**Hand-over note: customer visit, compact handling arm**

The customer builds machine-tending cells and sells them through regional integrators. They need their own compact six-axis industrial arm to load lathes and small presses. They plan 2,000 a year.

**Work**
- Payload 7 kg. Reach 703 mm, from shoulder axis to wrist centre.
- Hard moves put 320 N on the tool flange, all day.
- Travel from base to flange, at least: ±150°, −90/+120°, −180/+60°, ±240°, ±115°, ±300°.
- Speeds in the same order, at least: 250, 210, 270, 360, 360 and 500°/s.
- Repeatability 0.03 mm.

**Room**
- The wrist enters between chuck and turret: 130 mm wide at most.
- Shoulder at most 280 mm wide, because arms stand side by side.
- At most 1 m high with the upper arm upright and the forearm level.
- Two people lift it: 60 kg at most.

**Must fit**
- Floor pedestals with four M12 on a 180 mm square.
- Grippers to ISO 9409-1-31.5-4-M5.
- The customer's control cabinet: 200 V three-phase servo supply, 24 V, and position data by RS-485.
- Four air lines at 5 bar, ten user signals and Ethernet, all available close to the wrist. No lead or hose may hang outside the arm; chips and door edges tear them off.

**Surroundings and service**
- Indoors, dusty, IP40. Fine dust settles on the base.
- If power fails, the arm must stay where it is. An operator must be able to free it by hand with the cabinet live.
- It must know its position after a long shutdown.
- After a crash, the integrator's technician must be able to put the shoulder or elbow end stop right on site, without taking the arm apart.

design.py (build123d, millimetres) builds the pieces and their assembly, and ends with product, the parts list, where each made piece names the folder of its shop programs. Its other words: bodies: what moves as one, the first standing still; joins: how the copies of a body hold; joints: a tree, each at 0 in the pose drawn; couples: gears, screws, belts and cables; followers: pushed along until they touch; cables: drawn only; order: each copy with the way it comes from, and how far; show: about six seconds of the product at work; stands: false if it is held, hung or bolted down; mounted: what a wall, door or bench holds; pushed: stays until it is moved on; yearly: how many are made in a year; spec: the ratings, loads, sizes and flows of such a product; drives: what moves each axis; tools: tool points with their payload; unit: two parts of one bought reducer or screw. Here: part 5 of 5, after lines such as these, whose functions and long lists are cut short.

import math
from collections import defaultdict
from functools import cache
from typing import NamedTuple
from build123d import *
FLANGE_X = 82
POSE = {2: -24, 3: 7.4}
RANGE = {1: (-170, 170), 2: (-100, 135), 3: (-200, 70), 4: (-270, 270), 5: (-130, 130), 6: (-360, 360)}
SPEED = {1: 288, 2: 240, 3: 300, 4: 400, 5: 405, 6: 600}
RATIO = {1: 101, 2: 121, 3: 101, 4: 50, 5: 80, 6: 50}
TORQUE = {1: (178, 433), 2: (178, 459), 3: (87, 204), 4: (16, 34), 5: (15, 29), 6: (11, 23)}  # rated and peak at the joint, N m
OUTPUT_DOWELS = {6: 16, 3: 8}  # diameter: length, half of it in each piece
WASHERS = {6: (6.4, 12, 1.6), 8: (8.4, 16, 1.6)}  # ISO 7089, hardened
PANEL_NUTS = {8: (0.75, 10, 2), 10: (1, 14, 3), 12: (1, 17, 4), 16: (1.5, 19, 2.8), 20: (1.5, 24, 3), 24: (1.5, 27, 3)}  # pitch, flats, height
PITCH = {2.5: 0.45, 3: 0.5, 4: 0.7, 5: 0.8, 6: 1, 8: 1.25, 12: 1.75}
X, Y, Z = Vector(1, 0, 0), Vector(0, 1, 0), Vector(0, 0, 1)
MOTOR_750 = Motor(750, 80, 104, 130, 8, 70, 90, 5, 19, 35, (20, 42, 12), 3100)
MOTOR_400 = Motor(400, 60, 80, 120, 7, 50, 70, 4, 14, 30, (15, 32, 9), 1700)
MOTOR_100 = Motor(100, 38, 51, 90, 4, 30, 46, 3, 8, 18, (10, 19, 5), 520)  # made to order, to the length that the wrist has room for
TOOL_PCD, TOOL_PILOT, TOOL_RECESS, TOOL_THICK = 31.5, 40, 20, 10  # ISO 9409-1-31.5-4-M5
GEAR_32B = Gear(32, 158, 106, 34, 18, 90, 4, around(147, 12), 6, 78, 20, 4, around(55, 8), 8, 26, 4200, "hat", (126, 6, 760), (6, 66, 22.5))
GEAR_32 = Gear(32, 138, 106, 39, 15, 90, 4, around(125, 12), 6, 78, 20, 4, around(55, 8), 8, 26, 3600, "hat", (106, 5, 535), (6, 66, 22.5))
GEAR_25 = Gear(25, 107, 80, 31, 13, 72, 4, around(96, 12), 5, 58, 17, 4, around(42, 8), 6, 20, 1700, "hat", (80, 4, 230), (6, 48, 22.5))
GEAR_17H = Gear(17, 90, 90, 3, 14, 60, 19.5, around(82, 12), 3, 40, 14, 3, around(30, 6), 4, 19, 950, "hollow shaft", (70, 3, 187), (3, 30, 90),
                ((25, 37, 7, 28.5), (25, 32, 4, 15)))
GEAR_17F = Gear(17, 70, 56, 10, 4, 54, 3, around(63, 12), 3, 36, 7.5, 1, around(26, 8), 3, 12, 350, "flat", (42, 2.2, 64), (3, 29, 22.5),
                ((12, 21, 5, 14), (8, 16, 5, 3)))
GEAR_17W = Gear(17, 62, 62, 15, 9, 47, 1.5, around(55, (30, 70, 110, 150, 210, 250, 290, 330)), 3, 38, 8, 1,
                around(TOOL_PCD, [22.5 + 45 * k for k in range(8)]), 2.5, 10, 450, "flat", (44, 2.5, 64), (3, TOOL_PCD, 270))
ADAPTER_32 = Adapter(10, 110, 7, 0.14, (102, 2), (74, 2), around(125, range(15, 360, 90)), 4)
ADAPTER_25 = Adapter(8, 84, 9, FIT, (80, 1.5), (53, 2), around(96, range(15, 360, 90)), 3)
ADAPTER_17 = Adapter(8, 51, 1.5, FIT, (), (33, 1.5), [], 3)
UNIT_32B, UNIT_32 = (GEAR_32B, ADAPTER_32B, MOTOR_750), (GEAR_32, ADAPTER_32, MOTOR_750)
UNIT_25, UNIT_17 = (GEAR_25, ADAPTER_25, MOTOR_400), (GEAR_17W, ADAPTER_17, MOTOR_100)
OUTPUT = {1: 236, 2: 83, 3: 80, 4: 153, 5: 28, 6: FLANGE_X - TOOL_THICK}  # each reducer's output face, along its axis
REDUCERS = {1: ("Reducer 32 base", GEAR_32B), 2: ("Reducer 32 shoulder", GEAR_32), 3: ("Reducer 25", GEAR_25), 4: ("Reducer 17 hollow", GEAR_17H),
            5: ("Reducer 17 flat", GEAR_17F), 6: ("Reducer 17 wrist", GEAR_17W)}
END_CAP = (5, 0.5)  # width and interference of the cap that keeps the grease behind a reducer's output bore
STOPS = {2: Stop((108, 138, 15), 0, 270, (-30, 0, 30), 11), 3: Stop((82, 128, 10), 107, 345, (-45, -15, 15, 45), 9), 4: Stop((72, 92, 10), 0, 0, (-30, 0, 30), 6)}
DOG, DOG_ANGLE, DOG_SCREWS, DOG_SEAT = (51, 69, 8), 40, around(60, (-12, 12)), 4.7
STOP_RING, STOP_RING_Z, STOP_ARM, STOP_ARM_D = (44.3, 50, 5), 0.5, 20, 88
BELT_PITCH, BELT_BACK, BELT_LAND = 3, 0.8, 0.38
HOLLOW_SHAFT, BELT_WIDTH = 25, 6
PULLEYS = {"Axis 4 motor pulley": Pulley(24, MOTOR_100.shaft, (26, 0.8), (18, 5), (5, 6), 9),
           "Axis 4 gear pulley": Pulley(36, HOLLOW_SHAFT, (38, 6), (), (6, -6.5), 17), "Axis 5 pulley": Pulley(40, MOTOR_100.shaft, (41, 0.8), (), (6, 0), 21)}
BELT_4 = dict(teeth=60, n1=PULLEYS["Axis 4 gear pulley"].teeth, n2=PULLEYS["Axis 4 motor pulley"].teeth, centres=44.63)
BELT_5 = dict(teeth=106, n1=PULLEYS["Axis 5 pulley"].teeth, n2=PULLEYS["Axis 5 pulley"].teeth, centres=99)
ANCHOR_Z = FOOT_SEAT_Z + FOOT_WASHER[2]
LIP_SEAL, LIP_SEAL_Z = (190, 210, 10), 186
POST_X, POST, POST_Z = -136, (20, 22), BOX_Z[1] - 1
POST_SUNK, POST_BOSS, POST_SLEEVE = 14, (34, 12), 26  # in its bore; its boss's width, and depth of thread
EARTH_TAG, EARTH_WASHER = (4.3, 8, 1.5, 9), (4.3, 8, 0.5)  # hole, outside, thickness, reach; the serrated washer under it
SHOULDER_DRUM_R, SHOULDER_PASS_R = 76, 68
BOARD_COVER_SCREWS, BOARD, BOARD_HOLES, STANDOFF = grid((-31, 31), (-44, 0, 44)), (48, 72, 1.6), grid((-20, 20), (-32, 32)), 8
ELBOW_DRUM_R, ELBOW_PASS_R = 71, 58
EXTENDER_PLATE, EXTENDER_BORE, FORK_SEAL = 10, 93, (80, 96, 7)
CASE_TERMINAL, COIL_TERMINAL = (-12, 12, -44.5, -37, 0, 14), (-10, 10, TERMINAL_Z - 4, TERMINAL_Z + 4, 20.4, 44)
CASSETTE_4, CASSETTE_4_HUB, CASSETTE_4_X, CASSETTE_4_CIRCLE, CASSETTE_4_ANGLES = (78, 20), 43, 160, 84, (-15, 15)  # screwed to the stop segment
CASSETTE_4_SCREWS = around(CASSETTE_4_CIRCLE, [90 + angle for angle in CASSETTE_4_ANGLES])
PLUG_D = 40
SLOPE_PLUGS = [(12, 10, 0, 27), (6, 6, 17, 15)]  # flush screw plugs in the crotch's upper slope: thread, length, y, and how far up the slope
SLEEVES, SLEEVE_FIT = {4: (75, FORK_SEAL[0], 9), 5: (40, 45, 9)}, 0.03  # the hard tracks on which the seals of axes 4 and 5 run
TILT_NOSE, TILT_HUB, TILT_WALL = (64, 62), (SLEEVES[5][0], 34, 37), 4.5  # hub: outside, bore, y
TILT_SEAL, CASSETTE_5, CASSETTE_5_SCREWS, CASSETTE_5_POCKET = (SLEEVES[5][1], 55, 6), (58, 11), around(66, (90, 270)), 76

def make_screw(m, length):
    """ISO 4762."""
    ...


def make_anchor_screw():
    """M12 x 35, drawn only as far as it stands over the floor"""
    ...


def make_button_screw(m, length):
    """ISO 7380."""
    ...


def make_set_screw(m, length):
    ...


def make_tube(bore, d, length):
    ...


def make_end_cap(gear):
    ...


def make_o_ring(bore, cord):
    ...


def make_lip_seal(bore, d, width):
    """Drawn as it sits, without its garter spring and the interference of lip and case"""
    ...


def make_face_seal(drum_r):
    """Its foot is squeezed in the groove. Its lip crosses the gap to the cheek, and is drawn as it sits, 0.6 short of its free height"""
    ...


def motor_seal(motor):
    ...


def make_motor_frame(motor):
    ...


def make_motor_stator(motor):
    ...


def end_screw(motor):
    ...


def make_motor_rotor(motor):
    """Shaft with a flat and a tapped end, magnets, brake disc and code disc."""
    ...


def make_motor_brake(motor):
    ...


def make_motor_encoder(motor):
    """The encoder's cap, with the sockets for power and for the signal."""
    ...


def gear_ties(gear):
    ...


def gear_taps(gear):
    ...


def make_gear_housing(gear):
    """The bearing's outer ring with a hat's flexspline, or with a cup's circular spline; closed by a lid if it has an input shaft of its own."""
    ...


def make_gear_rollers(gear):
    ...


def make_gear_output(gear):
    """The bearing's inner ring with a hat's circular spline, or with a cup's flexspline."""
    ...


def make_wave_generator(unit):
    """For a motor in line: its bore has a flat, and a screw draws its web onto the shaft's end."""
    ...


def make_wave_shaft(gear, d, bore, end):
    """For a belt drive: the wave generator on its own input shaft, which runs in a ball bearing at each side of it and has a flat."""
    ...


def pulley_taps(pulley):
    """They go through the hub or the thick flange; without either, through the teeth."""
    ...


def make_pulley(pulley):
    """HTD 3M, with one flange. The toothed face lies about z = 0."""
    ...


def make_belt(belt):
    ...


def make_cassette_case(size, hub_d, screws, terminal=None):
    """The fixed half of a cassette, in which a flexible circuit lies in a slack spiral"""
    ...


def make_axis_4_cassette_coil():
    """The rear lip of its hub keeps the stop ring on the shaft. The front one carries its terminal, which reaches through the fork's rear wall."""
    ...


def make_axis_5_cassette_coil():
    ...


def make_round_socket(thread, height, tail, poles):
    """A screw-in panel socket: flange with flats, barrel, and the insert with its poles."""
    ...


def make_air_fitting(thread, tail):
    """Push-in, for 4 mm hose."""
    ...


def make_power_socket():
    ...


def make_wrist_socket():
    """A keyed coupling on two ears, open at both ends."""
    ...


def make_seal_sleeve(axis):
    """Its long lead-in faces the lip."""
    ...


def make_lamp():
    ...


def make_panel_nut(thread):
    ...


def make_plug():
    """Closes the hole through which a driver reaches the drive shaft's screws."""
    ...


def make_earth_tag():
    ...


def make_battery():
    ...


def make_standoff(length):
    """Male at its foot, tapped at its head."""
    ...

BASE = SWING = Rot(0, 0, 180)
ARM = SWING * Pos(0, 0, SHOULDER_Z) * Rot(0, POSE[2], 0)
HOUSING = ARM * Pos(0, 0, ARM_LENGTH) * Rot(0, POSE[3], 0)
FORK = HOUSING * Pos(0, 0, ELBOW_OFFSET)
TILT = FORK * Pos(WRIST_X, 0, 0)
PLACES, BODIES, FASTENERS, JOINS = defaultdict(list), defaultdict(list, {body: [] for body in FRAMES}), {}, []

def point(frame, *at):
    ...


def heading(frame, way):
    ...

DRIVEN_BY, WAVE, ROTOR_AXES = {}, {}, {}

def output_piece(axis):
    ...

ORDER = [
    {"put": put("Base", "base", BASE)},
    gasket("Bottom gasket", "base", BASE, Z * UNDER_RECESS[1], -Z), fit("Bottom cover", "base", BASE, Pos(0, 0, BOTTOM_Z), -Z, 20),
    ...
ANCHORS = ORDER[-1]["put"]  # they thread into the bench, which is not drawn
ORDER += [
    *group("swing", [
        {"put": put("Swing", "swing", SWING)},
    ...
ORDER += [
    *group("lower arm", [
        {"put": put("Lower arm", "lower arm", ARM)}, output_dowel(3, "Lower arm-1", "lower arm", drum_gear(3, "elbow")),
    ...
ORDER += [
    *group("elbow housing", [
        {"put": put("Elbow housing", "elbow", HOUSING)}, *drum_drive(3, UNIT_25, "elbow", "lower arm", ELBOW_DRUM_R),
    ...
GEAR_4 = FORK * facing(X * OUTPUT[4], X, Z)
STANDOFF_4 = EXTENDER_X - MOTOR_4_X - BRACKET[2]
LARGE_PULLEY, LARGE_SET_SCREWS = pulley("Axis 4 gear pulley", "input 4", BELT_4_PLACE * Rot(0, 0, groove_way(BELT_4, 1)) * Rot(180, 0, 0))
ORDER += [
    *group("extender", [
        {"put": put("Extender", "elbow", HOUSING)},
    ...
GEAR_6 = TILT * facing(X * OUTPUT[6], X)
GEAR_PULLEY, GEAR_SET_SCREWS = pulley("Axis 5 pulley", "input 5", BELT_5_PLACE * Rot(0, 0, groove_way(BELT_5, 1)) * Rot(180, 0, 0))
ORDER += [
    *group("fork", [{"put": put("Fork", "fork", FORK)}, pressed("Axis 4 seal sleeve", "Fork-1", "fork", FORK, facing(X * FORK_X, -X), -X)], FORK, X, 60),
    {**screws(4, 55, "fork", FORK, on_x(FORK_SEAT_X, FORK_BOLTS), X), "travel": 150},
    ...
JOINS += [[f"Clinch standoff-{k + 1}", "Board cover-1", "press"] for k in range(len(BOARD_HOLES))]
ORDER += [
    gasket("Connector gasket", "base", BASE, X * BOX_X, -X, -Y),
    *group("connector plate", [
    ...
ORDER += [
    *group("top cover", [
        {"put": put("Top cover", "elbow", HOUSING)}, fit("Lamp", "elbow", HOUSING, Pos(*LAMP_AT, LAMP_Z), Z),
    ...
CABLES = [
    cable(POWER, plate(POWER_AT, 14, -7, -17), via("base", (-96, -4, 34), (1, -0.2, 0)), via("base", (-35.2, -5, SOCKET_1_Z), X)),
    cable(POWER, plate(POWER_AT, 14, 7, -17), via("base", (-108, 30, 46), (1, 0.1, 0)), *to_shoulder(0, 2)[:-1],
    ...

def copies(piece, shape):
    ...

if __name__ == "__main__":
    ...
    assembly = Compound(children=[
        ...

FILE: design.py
        *copies("Stop sleeve", make_tube(POST[0] - 0.4, POST_SLEEVE, POST[1] - 1)),  # Stop sleeve
        *copies("Reducer 32 shoulder housing", make_gear_housing(GEAR_32)),  # Reducer 32 shoulder housing
        *copies("Reducer 32 shoulder rollers", make_gear_rollers(GEAR_32)),  # Reducer 32 shoulder rollers
        *copies("Reducer 32 shoulder circular spline", make_gear_output(GEAR_32)),  # Reducer 32 shoulder circular spline
        *copies("Reducer 32 shoulder wave generator", make_wave_generator(UNIT_32)),  # Reducer 32 shoulder wave generator
        *copies("Face seal 152", make_face_seal(SHOULDER_DRUM_R)),  # Face seal 152
        *copies("Motor 400 W frame", make_motor_frame(MOTOR_400)),  # Motor 400 W frame
        *copies("Motor 400 W stator", make_motor_stator(MOTOR_400)),  # Motor 400 W stator
        *copies("Motor 400 W brake", make_motor_brake(MOTOR_400)),  # Motor 400 W brake
        *copies("Motor 400 W encoder", make_motor_encoder(MOTOR_400)),  # Motor 400 W encoder
        *copies("Motor 400 W bearing", make_tube(*MOTOR_400.bearing)),  # Motor 400 W bearing
        *copies("Motor 400 W seal", make_lip_seal(*motor_seal(MOTOR_400))),  # Motor 400 W seal
        *copies("Motor 400 W rotor", make_motor_rotor(MOTOR_400)),  # Motor 400 W rotor
        *copies("O-ring 80", make_o_ring(*ADAPTER_25.ring)),  # O-ring 80
        *copies("Reducer 25 housing", make_gear_housing(GEAR_25)),  # Reducer 25 housing
        *copies("Reducer 25 rollers", make_gear_rollers(GEAR_25)),  # Reducer 25 rollers
        *copies("Reducer 25 circular spline", make_gear_output(GEAR_25)),  # Reducer 25 circular spline
        *copies("Reducer 25 wave generator", make_wave_generator(UNIT_25)),  # Reducer 25 wave generator
        *copies("End cap 20", make_end_cap(GEAR_25)),  # End cap 20
        *copies("Face seal 142", make_face_seal(ELBOW_DRUM_R)),  # Face seal 142
        *copies("Reducer 17 hollow housing", make_gear_housing(GEAR_17H)),  # Reducer 17 hollow housing
        *copies("Reducer 17 hollow lid bearing", make_tube(*GEAR_17H.inputs[0][:3])),  # Reducer 17 hollow lid bearing
        *copies("Reducer 17 hollow pilot bearing", make_tube(*GEAR_17H.inputs[1][:3])),  # Reducer 17 hollow pilot bearing
        *copies("Reducer 17 hollow rollers", make_gear_rollers(GEAR_17H)),  # Reducer 17 hollow rollers
        *copies("Reducer 17 hollow flexspline", make_gear_output(GEAR_17H)),  # Reducer 17 hollow flexspline
        *copies("Reducer 17 hollow wave generator", make_wave_shaft(GEAR_17H, HOLLOW_SHAFT, GEAR_17H.out_bore, -51)),  # Reducer 17 hollow wave generator
        *copies("Standoff", make_standoff(STANDOFF_4)),  # Standoff
        *copies("Motor 100 W frame", make_motor_frame(MOTOR_100)),  # Motor 100 W frame
        *copies("Motor 100 W stator", make_motor_stator(MOTOR_100)),  # Motor 100 W stator
        *copies("Motor 100 W brake", make_motor_brake(MOTOR_100)),  # Motor 100 W brake
        *copies("Motor 100 W encoder", make_motor_encoder(MOTOR_100)),  # Motor 100 W encoder
        *copies("Motor 100 W bearing", make_tube(*MOTOR_100.bearing)),  # Motor 100 W bearing
        *copies("Motor 100 W seal", make_lip_seal(*motor_seal(MOTOR_100))),  # Motor 100 W seal
        *copies("Motor 100 W rotor", make_motor_rotor(MOTOR_100)),  # Motor 100 W rotor
        *copies("Axis 4 belt", make_belt(BELT_4)),  # Axis 4 belt
        *copies("Axis 4 gear pulley", make_pulley(PULLEYS["Axis 4 gear pulley"])),  # Axis 4 gear pulley
        *copies("Axis 4 motor pulley", make_pulley(PULLEYS["Axis 4 motor pulley"])),  # Axis 4 motor pulley
        *copies("Axis 5 pulley", make_pulley(PULLEYS["Axis 5 pulley"])),  # Axis 5 pulley
        *copies("Axis 4 cassette case", make_cassette_case(CASSETTE_4, CASSETTE_4_HUB, CASSETTE_4_SCREWS, CASE_TERMINAL)),  # Axis 4 cassette case
        *copies("Axis 4 cassette coil", make_axis_4_cassette_coil()),  # Axis 4 cassette coil
        *copies("Axis 4 lip seal", make_lip_seal(*FORK_SEAL)),  # Axis 4 lip seal
        *copies("Fork plug", make_plug()),  # Fork plug
        *copies("Reducer 17 flat housing", make_gear_housing(GEAR_17F)),  # Reducer 17 flat housing
        *copies("Reducer 17 flat lid bearing", make_tube(*GEAR_17F.inputs[0][:3])),  # Reducer 17 flat lid bearing
        *copies("Reducer 17 flat pilot bearing", make_tube(*GEAR_17F.inputs[1][:3])),  # Reducer 17 flat pilot bearing
        *copies("Reducer 17 flat rollers", make_gear_rollers(GEAR_17F)),  # Reducer 17 flat rollers
        *copies("Reducer 17 flat flexspline", make_gear_output(GEAR_17F)),  # Reducer 17 flat flexspline
        *copies("Reducer 17 flat wave generator", make_wave_shaft(GEAR_17F, MOTOR_100.shaft, 0, -27.5)),  # Reducer 17 flat wave generator
        *copies("Reducer 17 wrist housing", make_gear_housing(GEAR_17W)),  # Reducer 17 wrist housing
        *copies("Reducer 17 wrist rollers", make_gear_rollers(GEAR_17W)),  # Reducer 17 wrist rollers
        *copies("Reducer 17 wrist flexspline", make_gear_output(GEAR_17W)),  # Reducer 17 wrist flexspline
        *copies("Reducer 17 wrist wave generator", make_wave_generator(UNIT_17)),  # Reducer 17 wrist wave generator
        *copies("Axis 5 belt", make_belt(BELT_5)),  # Axis 5 belt
        *copies("Axis 5 lip seal", make_lip_seal(*TILT_SEAL)),  # Axis 5 lip seal
        *copies("Axis 4 seal sleeve", make_seal_sleeve(4)),  # Axis 4 seal sleeve
        *copies("Axis 5 seal sleeve", make_seal_sleeve(5)),  # Axis 5 seal sleeve
        *copies("Axis 5 cassette case", make_cassette_case(CASSETTE_5, TILT_HUB[1], CASSETTE_5_SCREWS)),  # Axis 5 cassette case
        *copies("Axis 5 cassette coil", make_axis_5_cassette_coil()),  # Axis 5 cassette coil
        *copies("Power socket", make_power_socket()),  # Power socket
        *copies("Signal socket", make_round_socket(24, 15, 12, 12)),  # Signal socket
        *copies("M12 socket", make_round_socket(16, 12, 10, 4)),  # M12 socket
        *copies("User socket", make_round_socket(16, 12, 10, 12)),  # User socket
        *copies("Position socket", make_round_socket(20, 15, 12, 6)),  # Position socket
        *copies("Wrist socket", make_wrist_socket()),  # Wrist socket
        *copies("Air inlet", make_air_fitting(10, 14)),  # Air inlet
        *copies("Panel nut M24", make_panel_nut(24)),  # Panel nut M24
        *copies("Panel nut M20", make_panel_nut(20)),  # Panel nut M20
        *copies("Panel nut M16", make_panel_nut(16)),  # Panel nut M16
        *copies("Panel nut M10", make_panel_nut(10)),  # Panel nut M10
        *copies("Earth tag", make_earth_tag()),  # Earth tag
        *copies("Serrated washer", make_tube(*EARTH_WASHER)),  # Serrated washer
        *copies("Clinch standoff", make_tube(3, 4.2, STANDOFF)),  # Clinch standoff
        *copies("Battery", make_battery()),  # Battery
        *copies("Air outlet", make_air_fitting(8, 12)),  # Air outlet
        *copies("Panel nut M8", make_panel_nut(8)),  # Panel nut M8
        *copies("Lamp", make_lamp()),  # Lamp
        *copies("Anchor screw", make_anchor_screw()),  # Anchor screw
        *copies("Set screw M3x5", make_set_screw(3, 5)),  # Set screw M3x5
        *copies("Set screw M3x6", make_set_screw(3, 6)),  # Set screw M3x6
        *copies("Set screw M6x6", make_set_screw(6, 6)),  # Set screw M6x6
        *copies("Set screw M12x10", make_set_screw(12, 10)),  # Set screw M12x10
        *copies("Screw M2.5x12", make_screw(2.5, 12)),  # Screw M2.5x12
        *copies("Screw M3x6", make_screw(3, 6)),  # Screw M3x6
        *copies("Button screw M3x8", make_button_screw(3, 8)),  # Button screw M3x8
        *copies("Screw M3x8", make_screw(3, 8)),  # Screw M3x8
        *copies("Screw M3x10", make_screw(3, 10)),  # Screw M3x10
        *copies("Screw M3x12", make_screw(3, 12)),  # Screw M3x12
        *copies("Screw M3x20", make_screw(3, 20)),  # Screw M3x20
        *copies("Screw M3x25", make_screw(3, 25)),  # Screw M3x25
        *copies("Screw M3x40", make_screw(3, 40)),  # Screw M3x40
        *copies("Screw M4x6", make_screw(4, 6)),  # Screw M4x6
        *copies("Button screw M4x8", make_button_screw(4, 8)),  # Button screw M4x8
        *copies("Screw M4x8", make_screw(4, 8)),  # Screw M4x8
        *copies("Screw M4x10", make_screw(4, 10)),  # Screw M4x10
        *copies("Screw M4x12", make_screw(4, 12)),  # Screw M4x12
        *copies("Screw M4x14", make_screw(4, 14)),  # Screw M4x14
        *copies("Screw M4x16", make_screw(4, 16)),  # Screw M4x16
        *copies("Screw M4x55", make_screw(4, 55)),  # Screw M4x55
        *copies("Screw M5x16", make_screw(5, 16)),  # Screw M5x16
        *copies("Screw M5x20", make_screw(5, 20)),  # Screw M5x20
        *copies("Screw M5x25", make_screw(5, 25)),  # Screw M5x25
        *copies("Screw M5x35", make_screw(5, 35)),  # Screw M5x35
        *copies("Screw M5x40", make_screw(5, 40)),  # Screw M5x40
        *copies("Screw M6x20", make_screw(6, 20)),  # Screw M6x20
        *copies("Screw M6x25", make_screw(6, 25)),  # Screw M6x25
        *copies("Screw M6x30", make_screw(6, 30)),  # Screw M6x30
        *copies("Screw M6x40", make_screw(6, 40)),  # Screw M6x40
        *copies("Screw M6x45", make_screw(6, 45)),  # Screw M6x45
        *copies("Screw M8x25", make_screw(8, 25)),  # Screw M8x25
        *copies("Screw M8x30", make_screw(8, 30)),  # Screw M8x30
        *copies("Screw M8x40", make_screw(8, 40)),  # Screw M8x40
    ])

# The gravity castings go to an outside hardener, to be solution treated and aged to T6 before they are machined; it is no step of their plans
PAINT, CASTING, DIE_CASTING, BAR, SHEET = "#e9e8e3 paint", "aluminium A356", "aluminium A380", "aluminium 6061-T6", "aluminium 5052-H32"
MADE = {
    **{name: (CASTING, PAINT) for name in ("Base", "Swing", "Swing cable housing", "Lower arm", "Arm cable housing", "Elbow housing", "Extender", "Fork",
                                           "Fork cable housing", "Tilt body")},
    **{f"{link} cover {hand}": (DIE_CASTING, PAINT) for link in ("Swing", "Arm", "Fork") for hand in ("left", "right")}, "Top cover": (DIE_CASTING, PAINT),
    **{name: (SHEET, PAINT) for name in ("Swing lid", "Oval plate", "Board cover")}, "Outlet plate": (SHEET, "aluminium"),
    "Bottom cover": ("steel DC01", PAINT), "Connector plate": ("mild steel S235", PAINT),
    **{f"Motor adapter {size}": ("steel C45", "blackened steel") for size in ("32 base", 32, 25)},
    **{name: (BAR, "aluminium") for name in ("Base ring", "Hose guard", "Motor adapter 17")},
    **{name: ("steel DC01", "zinc steel") for name in ("Motor bracket", "Cable bracket", "Battery strap", "Loop hanger")},
    **{name: ("steel C45", "zinc steel") for name in ("Stop post", "Stop block 2", "Stop block 3", "Stop dog", "Stop ring", "Drive shaft")},
    **{f"Stop segment {axis}": ("steel C45", "zinc steel") for axis in STOPS}, **{f"Stop buffer {axis}": ("rubber NBR", "black rubber") for axis in STOPS},
    **{name: ("rubber NBR", "black rubber")
       for name in ("Button guard", "Swing gasket", "Sealing ring gasket", "Bottom gasket", "Connector gasket", "Lid gasket")},
    **{name: ("rubber NBR", "light grey rubber") for name in ("Arm gasket", "Fork gasket", "Board gasket", "Outlet gasket")},
    **{name: ("acetal (POM)", "white plastic") for name in ("Cable guard", "Loop trough 2", "Loop trough 3")},
    "Sealing ring": ("stainless steel 304", "stainless steel"), **{name: ("steel C45", "blackened steel") for name in ("Tool flange", "Collar")},
    "Position board": ("FR4", "green plastic")}


def bought(name, material, finish, grams, *threads):
    return {"bought": name, "material": material, "finish": finish, "grams": round(grams, 1), **({"threads": list(threads)} if threads else {})}


def thread(male, d, pitch, z0, z1):
    return {"male": male, "d": d, "pitch": pitch, "from": [0, 0, z0], "to": [0, 0, z1]}


def tapped_in(cuts):
    return [{"male": False, "d": cut.d, "pitch": cut.pitch, "from": list(at), "to": list(at - cut.way * cut.depth)} for cut in cuts for at in cut.at]


def motor_pieces(motor):
    name = f"AC servo motor {motor.watts} W, 200 V, {motor.side} mm frame, {motor.watts / 314:.2f} N m, with oil seal, 24 V brake and multi-turn encoder"
    end = thread(False, end_screw(motor), PITCH[end_screw(motor)], motor.shaft_length, motor.shaft_length - 9)
    parts = {"frame": ("aluminium", "dark grey paint", 0.15), "stator": ("copper", "copper", 0.31), "rotor": ("steel", "steel", 0.23, end),
             "bearing": ("steel", "steel", 0.015), "seal": ("rubber", "black rubber", 0.001),
             "brake": ("steel", "blackened steel", 0.26), "encoder": ("PA6", "red plastic", 0.019)}
    return {f"Motor {motor.watts} W {part}": bought(name, material, finish, share * motor.grams, *more)
            for part, (material, finish, share, *more) in parts.items()}


def gear_pieces(axis):
    piece, gear = REDUCERS[axis]
    name = f"strain wave reducer, size {gear.size}, {gear.kind}, {RATIO[axis]} to 1, with crossed roller bearing {gear.bearing[0]} for {gear.bearing[2]} N m"
    name += ", input shaft in two sealed ball bearings" * bool(gear.inputs)
    rings = {"rollers": gear.bearing[1] ** 2 * gear.bearing[0] / 20 / gear.grams,
             **{f"{part} bearing": 0.0045 * (d**2 - bore**2) * width / gear.grams for part, (bore, d, width, _) in zip(("lid", "pilot"), gear.inputs)}}
    fixed, wave = (0.28, 0.15) if gear is GEAR_32B else {"hat": (0.25, 0.18), "hollow shaft": (0.57, 0.1), "flat": (0.64, 0.14)}[gear.kind]
    parts = {f"{piece} housing": ("blackened steel", fixed - sum(rings.values()), *tapped_in(gear_ties(gear))),
             **{f"{piece} {part}": ("steel", share) for part, share in rings.items()},
             output_piece(axis): ("steel", 1 - fixed - wave, *tapped_in(gear_taps(gear))), f"{piece} wave generator": ("steel", wave)}
    return {part: bought(name, "steel", finish, share * gear.grams, *more) for part, (finish, share, *more) in parts.items()}


BOUGHT = {
    **motor_pieces(MOTOR_750), **motor_pieces(MOTOR_400), **motor_pieces(MOTOR_100),
    **{name: piece for axis in REDUCERS for name, piece in gear_pieces(axis).items()},
    **{f"End cap {gear.out_bore}": bought(f"sealing end cap {gear.out_bore} x {END_CAP[0]}, nbr", "rubber", "black rubber", 3) for gear in (GEAR_32, GEAR_25)},
    **{f"Output dowel {d}": {"bought": f"ISO2338 {d}x{length}"} for d, length in OUTPUT_DOWELS.items()},
    **{f"Washer M{m}": {"bought": f"ISO7089 M{m}"} for m in WASHERS},
    "Serrated washer": bought("serrated lock washer M4, DIN 6798 A", "steel", "zinc steel", 0.1),
    "Stop sleeve": bought(f"buffer sleeve {POST[0]} x {POST_SLEEVE}, nbr, 90 Shore A", "rubber", "black rubber", 6),
    **{f"Axis {axis} seal sleeve": bought(f"shaft sleeve {bore} x {d} x {length}, hardened and plunge ground", "steel", "steel", 0.006 * (d**2 - bore**2) * length)
       for axis, (bore, d, length) in SLEEVES.items()},
    **{piece: bought(f"timing pulley HTD 3M, {wheel.teeth} teeth, for a belt {BELT_WIDTH} wide, bore {wheel.bore}", "aluminium", "aluminium", wheel.grams,
                     *tapped_in(pulley_taps(wheel))) for piece, wheel in PULLEYS.items()},
    **{f"Panel nut M{m}": bought(f"thin panel nut M{m}x{pitch}, hexagon {flats}, {height} thick, brass", "brass", "nickel",
                                 0.0075 * (flats**2 - 0.9 * m**2) * height, thread(False, m, pitch, 0, height))
       for m, (pitch, flats, height) in PANEL_NUTS.items()},
    **{name: {"bought": size, "finish": "blackened steel" if name.startswith("Button screw M4") else "zinc steel"} for name, size in FASTENERS.items()},
    **{f"Set screw M{m}x{length}": {"bought": f"ISO4026 M{m}x{length}"} for m, length, *_ in [(3, 5), (3, 6), *SLOPE_PLUGS]},
    "Anchor screw": bought("M12 socket cap anchor screw, class 8.8, drawn down to the floor", "steel", "zinc steel", 45,
                           thread(True, 12, PITCH[12], 0, -ANCHOR_Z)),
    "Foot washer": {"bought": "ISO7089 M12"}, "Dowel": {"bought": "ISO2338 4x12"}, "Clinch standoff": {"bought": f"STANDOFF M3x{STANDOFF}"},
    **{f"O-ring {bore}": {"bought": f"ORING {bore}x{cord}"}
       for bore, cord in (ADAPTER_32.ring, ADAPTER_25.ring, ADAPTER_32.motor_ring, ADAPTER_25.motor_ring, ADAPTER_17.motor_ring)},
    **{f"Axis {axis} lip seal": bought("rotary shaft seal {} x {} x {}, nbr".format(*size), "rubber", "black rubber", grams)
       for axis, size, grams in ((1, LIP_SEAL, 120), (4, FORK_SEAL, 30), (5, TILT_SEAL, 9))},
    **{f"Face seal {2 * r}": bought(f"axial lip seal {2 * r}, nbr", "rubber", "black rubber", 6) for r in (SHOULDER_DRUM_R, ELBOW_DRUM_R)},
    **{f"Axis {axis} belt": bought(f"timing belt HTD 3M, {BELT_WIDTH} wide, endless, {belt['teeth'] * BELT_PITCH} long", "rubber", "black rubber",
                                   belt["teeth"] / 22) for axis, belt in ((4, BELT_4), (5, BELT_5))},
    **{f"Axis {axis} cassette {part}": bought(f"flexible circuit cassette {size[0]} x {size[1]}, {turns} turns, {ways} ways, 250 V 3 A, and a 16 A earth track",
                                              "acetal", finish, grams)
       for axis, size, turns, ways in ((4, CASSETTE_4, 2, 40), (5, CASSETTE_5, 1, 12))
       for part, finish, grams in (("case", "black plastic", size[0] / 3), ("coil", "orange plastic", size[0] / 2))},
    "Power socket": bought("rectangular panel socket, 32 poles, one of them earth, 400 V 16 A", "aluminium", "grey paint", 110),
    "Signal socket": bought("circular panel socket M24 x 1.5, 12 poles, 60 V 2 A", "brass", "nickel", 55, thread(True, 24, 1.5, 0, -12)),
    "Position socket": bought("circular panel socket M20 x 1.5, 6 poles, 60 V 2 A", "brass", "nickel", 40, thread(True, 20, 1.5, 0, -12)),
    **{piece: bought(f"circular connector M12, {coding}, screw-in M16 x 1.5, 60 V 1.5 A", "brass", "nickel", 20, thread(True, 16, 1.5, 0, -10))
       for piece, coding in (("M12 socket", "D-coded, 4 poles"), ("User socket", "A-coded, 12 poles"))},
    "Wrist socket": bought("keyed coupling, 40 poles and earth, 250 V 3 A, with two screw ears", "PA6", "black plastic", 12),
    **{piece: bought(f"push-in {kind} M{d} x {pitch}, 4 mm tube, 10 bar", "brass", "nickel", grams, thread(True, d, pitch, 0, -tail))
       for piece, kind, d, pitch, tail, grams in (("Air inlet", "bulkhead union", 10, 1, 14, 12), ("Air outlet", "bulkhead union", 8, 0.75, 12, 8),
                                                  ("Purge fitting", "fitting", 5, 0.8, 4, 5))},
    "Brake release button": bought("push button M12 x 1, momentary, 24 V 5 A", "stainless steel", "chrome", 18, thread(True, 12, 1, 0, -14)),
    "Lamp": bought("LED signal lamp M12 x 1, flat lens, 24 V 0.5 W", "PC", "white plastic", 8, thread(True, 12, 1, 0, -14)),
    "Earth tag": bought("crimp ring terminal M4, 1.5 mm2", "copper", "tin", 1),
    "Fork plug": bought(f"blanking plug {PLUG_D}", "rubber", "light grey rubber", 5),
    "Battery": bought("lithium battery pack 3.6 V 7.2 Ah, three AA cells with protection, two leads and a keyed plug", "PVC", "blue plastic", 60),
    "Standoff": bought(f"hexagon standoff M3 x {STANDOFF_4}, male and female", "steel", "zinc steel", 4.5, thread(True, 3, 0.5, 0, -6),
                       thread(False, 3, 0.5, STANDOFF_4, STANDOFF_4 - 9))}

AXES = {1: ("base", "swing", SWING, Z), 2: ("swing", "lower arm", ARM, Y), 3: ("lower arm", "elbow", HOUSING, Y), 4: ("elbow", "fork", FORK, X),
        5: ("fork", "tilt", TILT, Y), 6: ("tilt", "flange", GEAR_6, Z)}
AXIS_AT = {1: Z * OUTPUT[1], 2: Y * OUTPUT[2], 3: Y * OUTPUT[3], 4: X * OUTPUT[4], 5: Y * OUTPUT[5], 6: Vector()}
WAVE_SIGN = {1: 1, 2: -1, 3: -1, 4: -1, 5: 1, 6: -1}  # a circular spline turns with its wave generator, a flexspline against it
RING_TRAVEL = (360 - DOG_ANGLE - STOP_ARM) / 2  # of the stop ring on the drive shaft, each way


def show(seconds, *angles):
    return {"move": {f"axis {axis}": angle for axis, angle in enumerate(angles, 1)}, "seconds": seconds}


product = {
    "name": "IRB 1200-7/0.7 six-axis industrial robot",
    "yearly": 2000,
    "pieces": {**{name: {"folder": name.lower().replace(" ", "_"), "material": material, "finish": finish} for name, (material, finish) in MADE.items()},
               **BOUGHT},
    "bodies": dict(BODIES),
    "joins": JOINS,
    "joints": [*({"name": f"axis {axis}", "type": "hinge", "on": on, "moves": moves, "at": point(frame, AXIS_AT[axis]), "axis": heading(frame, way),
                  "range": [end - POSE.get(axis, 0) for end in RANGE[axis]]}
                 for axis, (on, moves, frame, way) in AXES.items()),
               *({"name": body, "type": "hinge", "on": on, "moves": body, "at": point(place, 0, 0, 0), "axis": heading(place, Z)}
                 for body, (on, place) in ROTOR_AXES.items()),
               {"name": "stop ring", "type": "hinge", "on": "fork", "moves": "stop ring", "at": point(GEAR_4, 0, 0, STOP_RING_Z), "axis": heading(FORK, X),
                "range": [-RING_TRAVEL, RING_TRAVEL]}],
    "followers": [{"joint": "stop ring", "between": ["Stop ring-1", "Stop buffer 4-1", "Stop buffer 4-2"], "pushed": True}],
    "couples": [*({"follows": f"{'input' if axis in (4, 5) else 'rotor'} {axis}", "drive": f"axis {axis}", "ratio": WAVE_SIGN[axis] * RATIO[axis],
                   "between": WAVE[axis], "unit": True} for axis in AXES),
                {"follows": "rotor 4", "drive": "input 4", "between": ["Axis 4 motor pulley-1", "Axis 4 gear pulley-1"], "belt": "Axis 4 belt-1"},
                {"follows": "rotor 5", "drive": "input 5", "between": ["Axis 5 pulley-2", "Axis 5 pulley-1"], "belt": "Axis 5 belt-1"}],
    "drives": [{"joint": f"axis {axis}", "by": DRIVEN_BY[axis], "rated": TORQUE[axis][0], "peak": TORQUE[axis][1], "speed": SPEED[axis], "brake": True}
               for axis in AXES],
    "tools": [{"on": "Tool flange-1", "at": point(TILT, FLANGE_X, 0, 0), "payload_kg": 7}],
    # The cabinet holds the six servo amplifiers with their current limits and fuses, the brake output and the two-channel stop circuit,
    #   whose contactors cut the amplifiers and let the brakes close.
    # Motors, 200 V three-phase from the amplifiers, by the power socket (16 A a pole) and the orange cables, rated and peak:
    #   axes 1 and 2, 4.1 and 12 A; axis 3, 2.4 and 7.8 A; axes 4, 5 and 6, 0.9 and 2.7 A.
    #   Each is a sleeve round single ETFE cores for 600 V. Phases and earth: 0.75 mm2 (1.5 across) on axes 1 and 2, 0.5 on axis 3, 0.34 (1.15 across) on 4 to 6;
    #   brakes and lamp: 0.25 (1.0 across). Axes 5 and 6 share one sleeve as far as the wrist socket, and go on through the axis 4 cassette (3 A a way)
    #   in leads of 0.25 mm2; axis 6 goes on through the axis 5 cassette.
    # Earth: from the power socket's earth pin to a screw of its own in the connector plate, from a second one by a 1.5 mm2 lead to the swing,
    #   and by a core of each orange cable to its motor, which is bolted to bare faces of its link. The cassettes carry it on tracks for 16 A.
    # Brakes, 24 V, 2.2 A in all, from the cabinet's brake output: two cores of each orange cable. The release button bridges that output at the power socket.
    # Position board, 24 V, 0.15 A, by the position socket and a green cable, with RS-485 to the cabinet.
    #   It has a 0.5 A fuse, and a diode each in its supply and its battery's line.
    # Encoders, 5 V, 0.6 A in all, from the board's converter, on its RS-485 bus: the green cables.
    #   The battery, 3.6 V, keeps their turn counts through the same cables.
    # Lamp, 24 V, 20 mA, from the cabinet: two spare cores of the axis 4 motor cable.
    # User signals, 49 V, 0.5 A (signal socket), and Ethernet (M12 socket): the black cables, through the axis 4 cassette to the fork's user socket
    #   and M12 socket. No socket takes another's plug.
    # Air, 5 bar: four blue hoses through the middle of axis 4 to the fork's outlets. A fifth, at 0.45 bar, purges the gap over the axis 1 seal.
    # Each cable is drawn as one strand with all its cores, and ends on its socket without its plug
    "cables": CABLES,
    "order": ORDER,
    "show": [show(1.2, 60, 50, -5, 0, 55, 0), show(0.6, 60, 68, -5, 0, 44, 45), show(0.7, 60, 30, -15, 0, 60, 45), show(1.5, -65, 30, -40, 170, -60, -200),
             show(1.1, -65, 66, -5, 0, 46, -315), show(1.3, 0, 0, 0, 0, 0, 0)],
    "stands": False,
    "mounted": ["Base-1", *ANCHORS],
    # The load is the payload at 3.6 g, with its weight.
    "spec": {"grams": 52000, "watts": 390, "ip": 40, "loads": [{"on": "Tool flange-1", "newtons": 320, "way": [0, 0, -1], "at": point(TILT, FLANGE_X, 0, 0)}],
             "mates": [["Tool flange-1", f"PCD {TOOL_PCD}"], ["Base-1", "holes 180"]]},
}
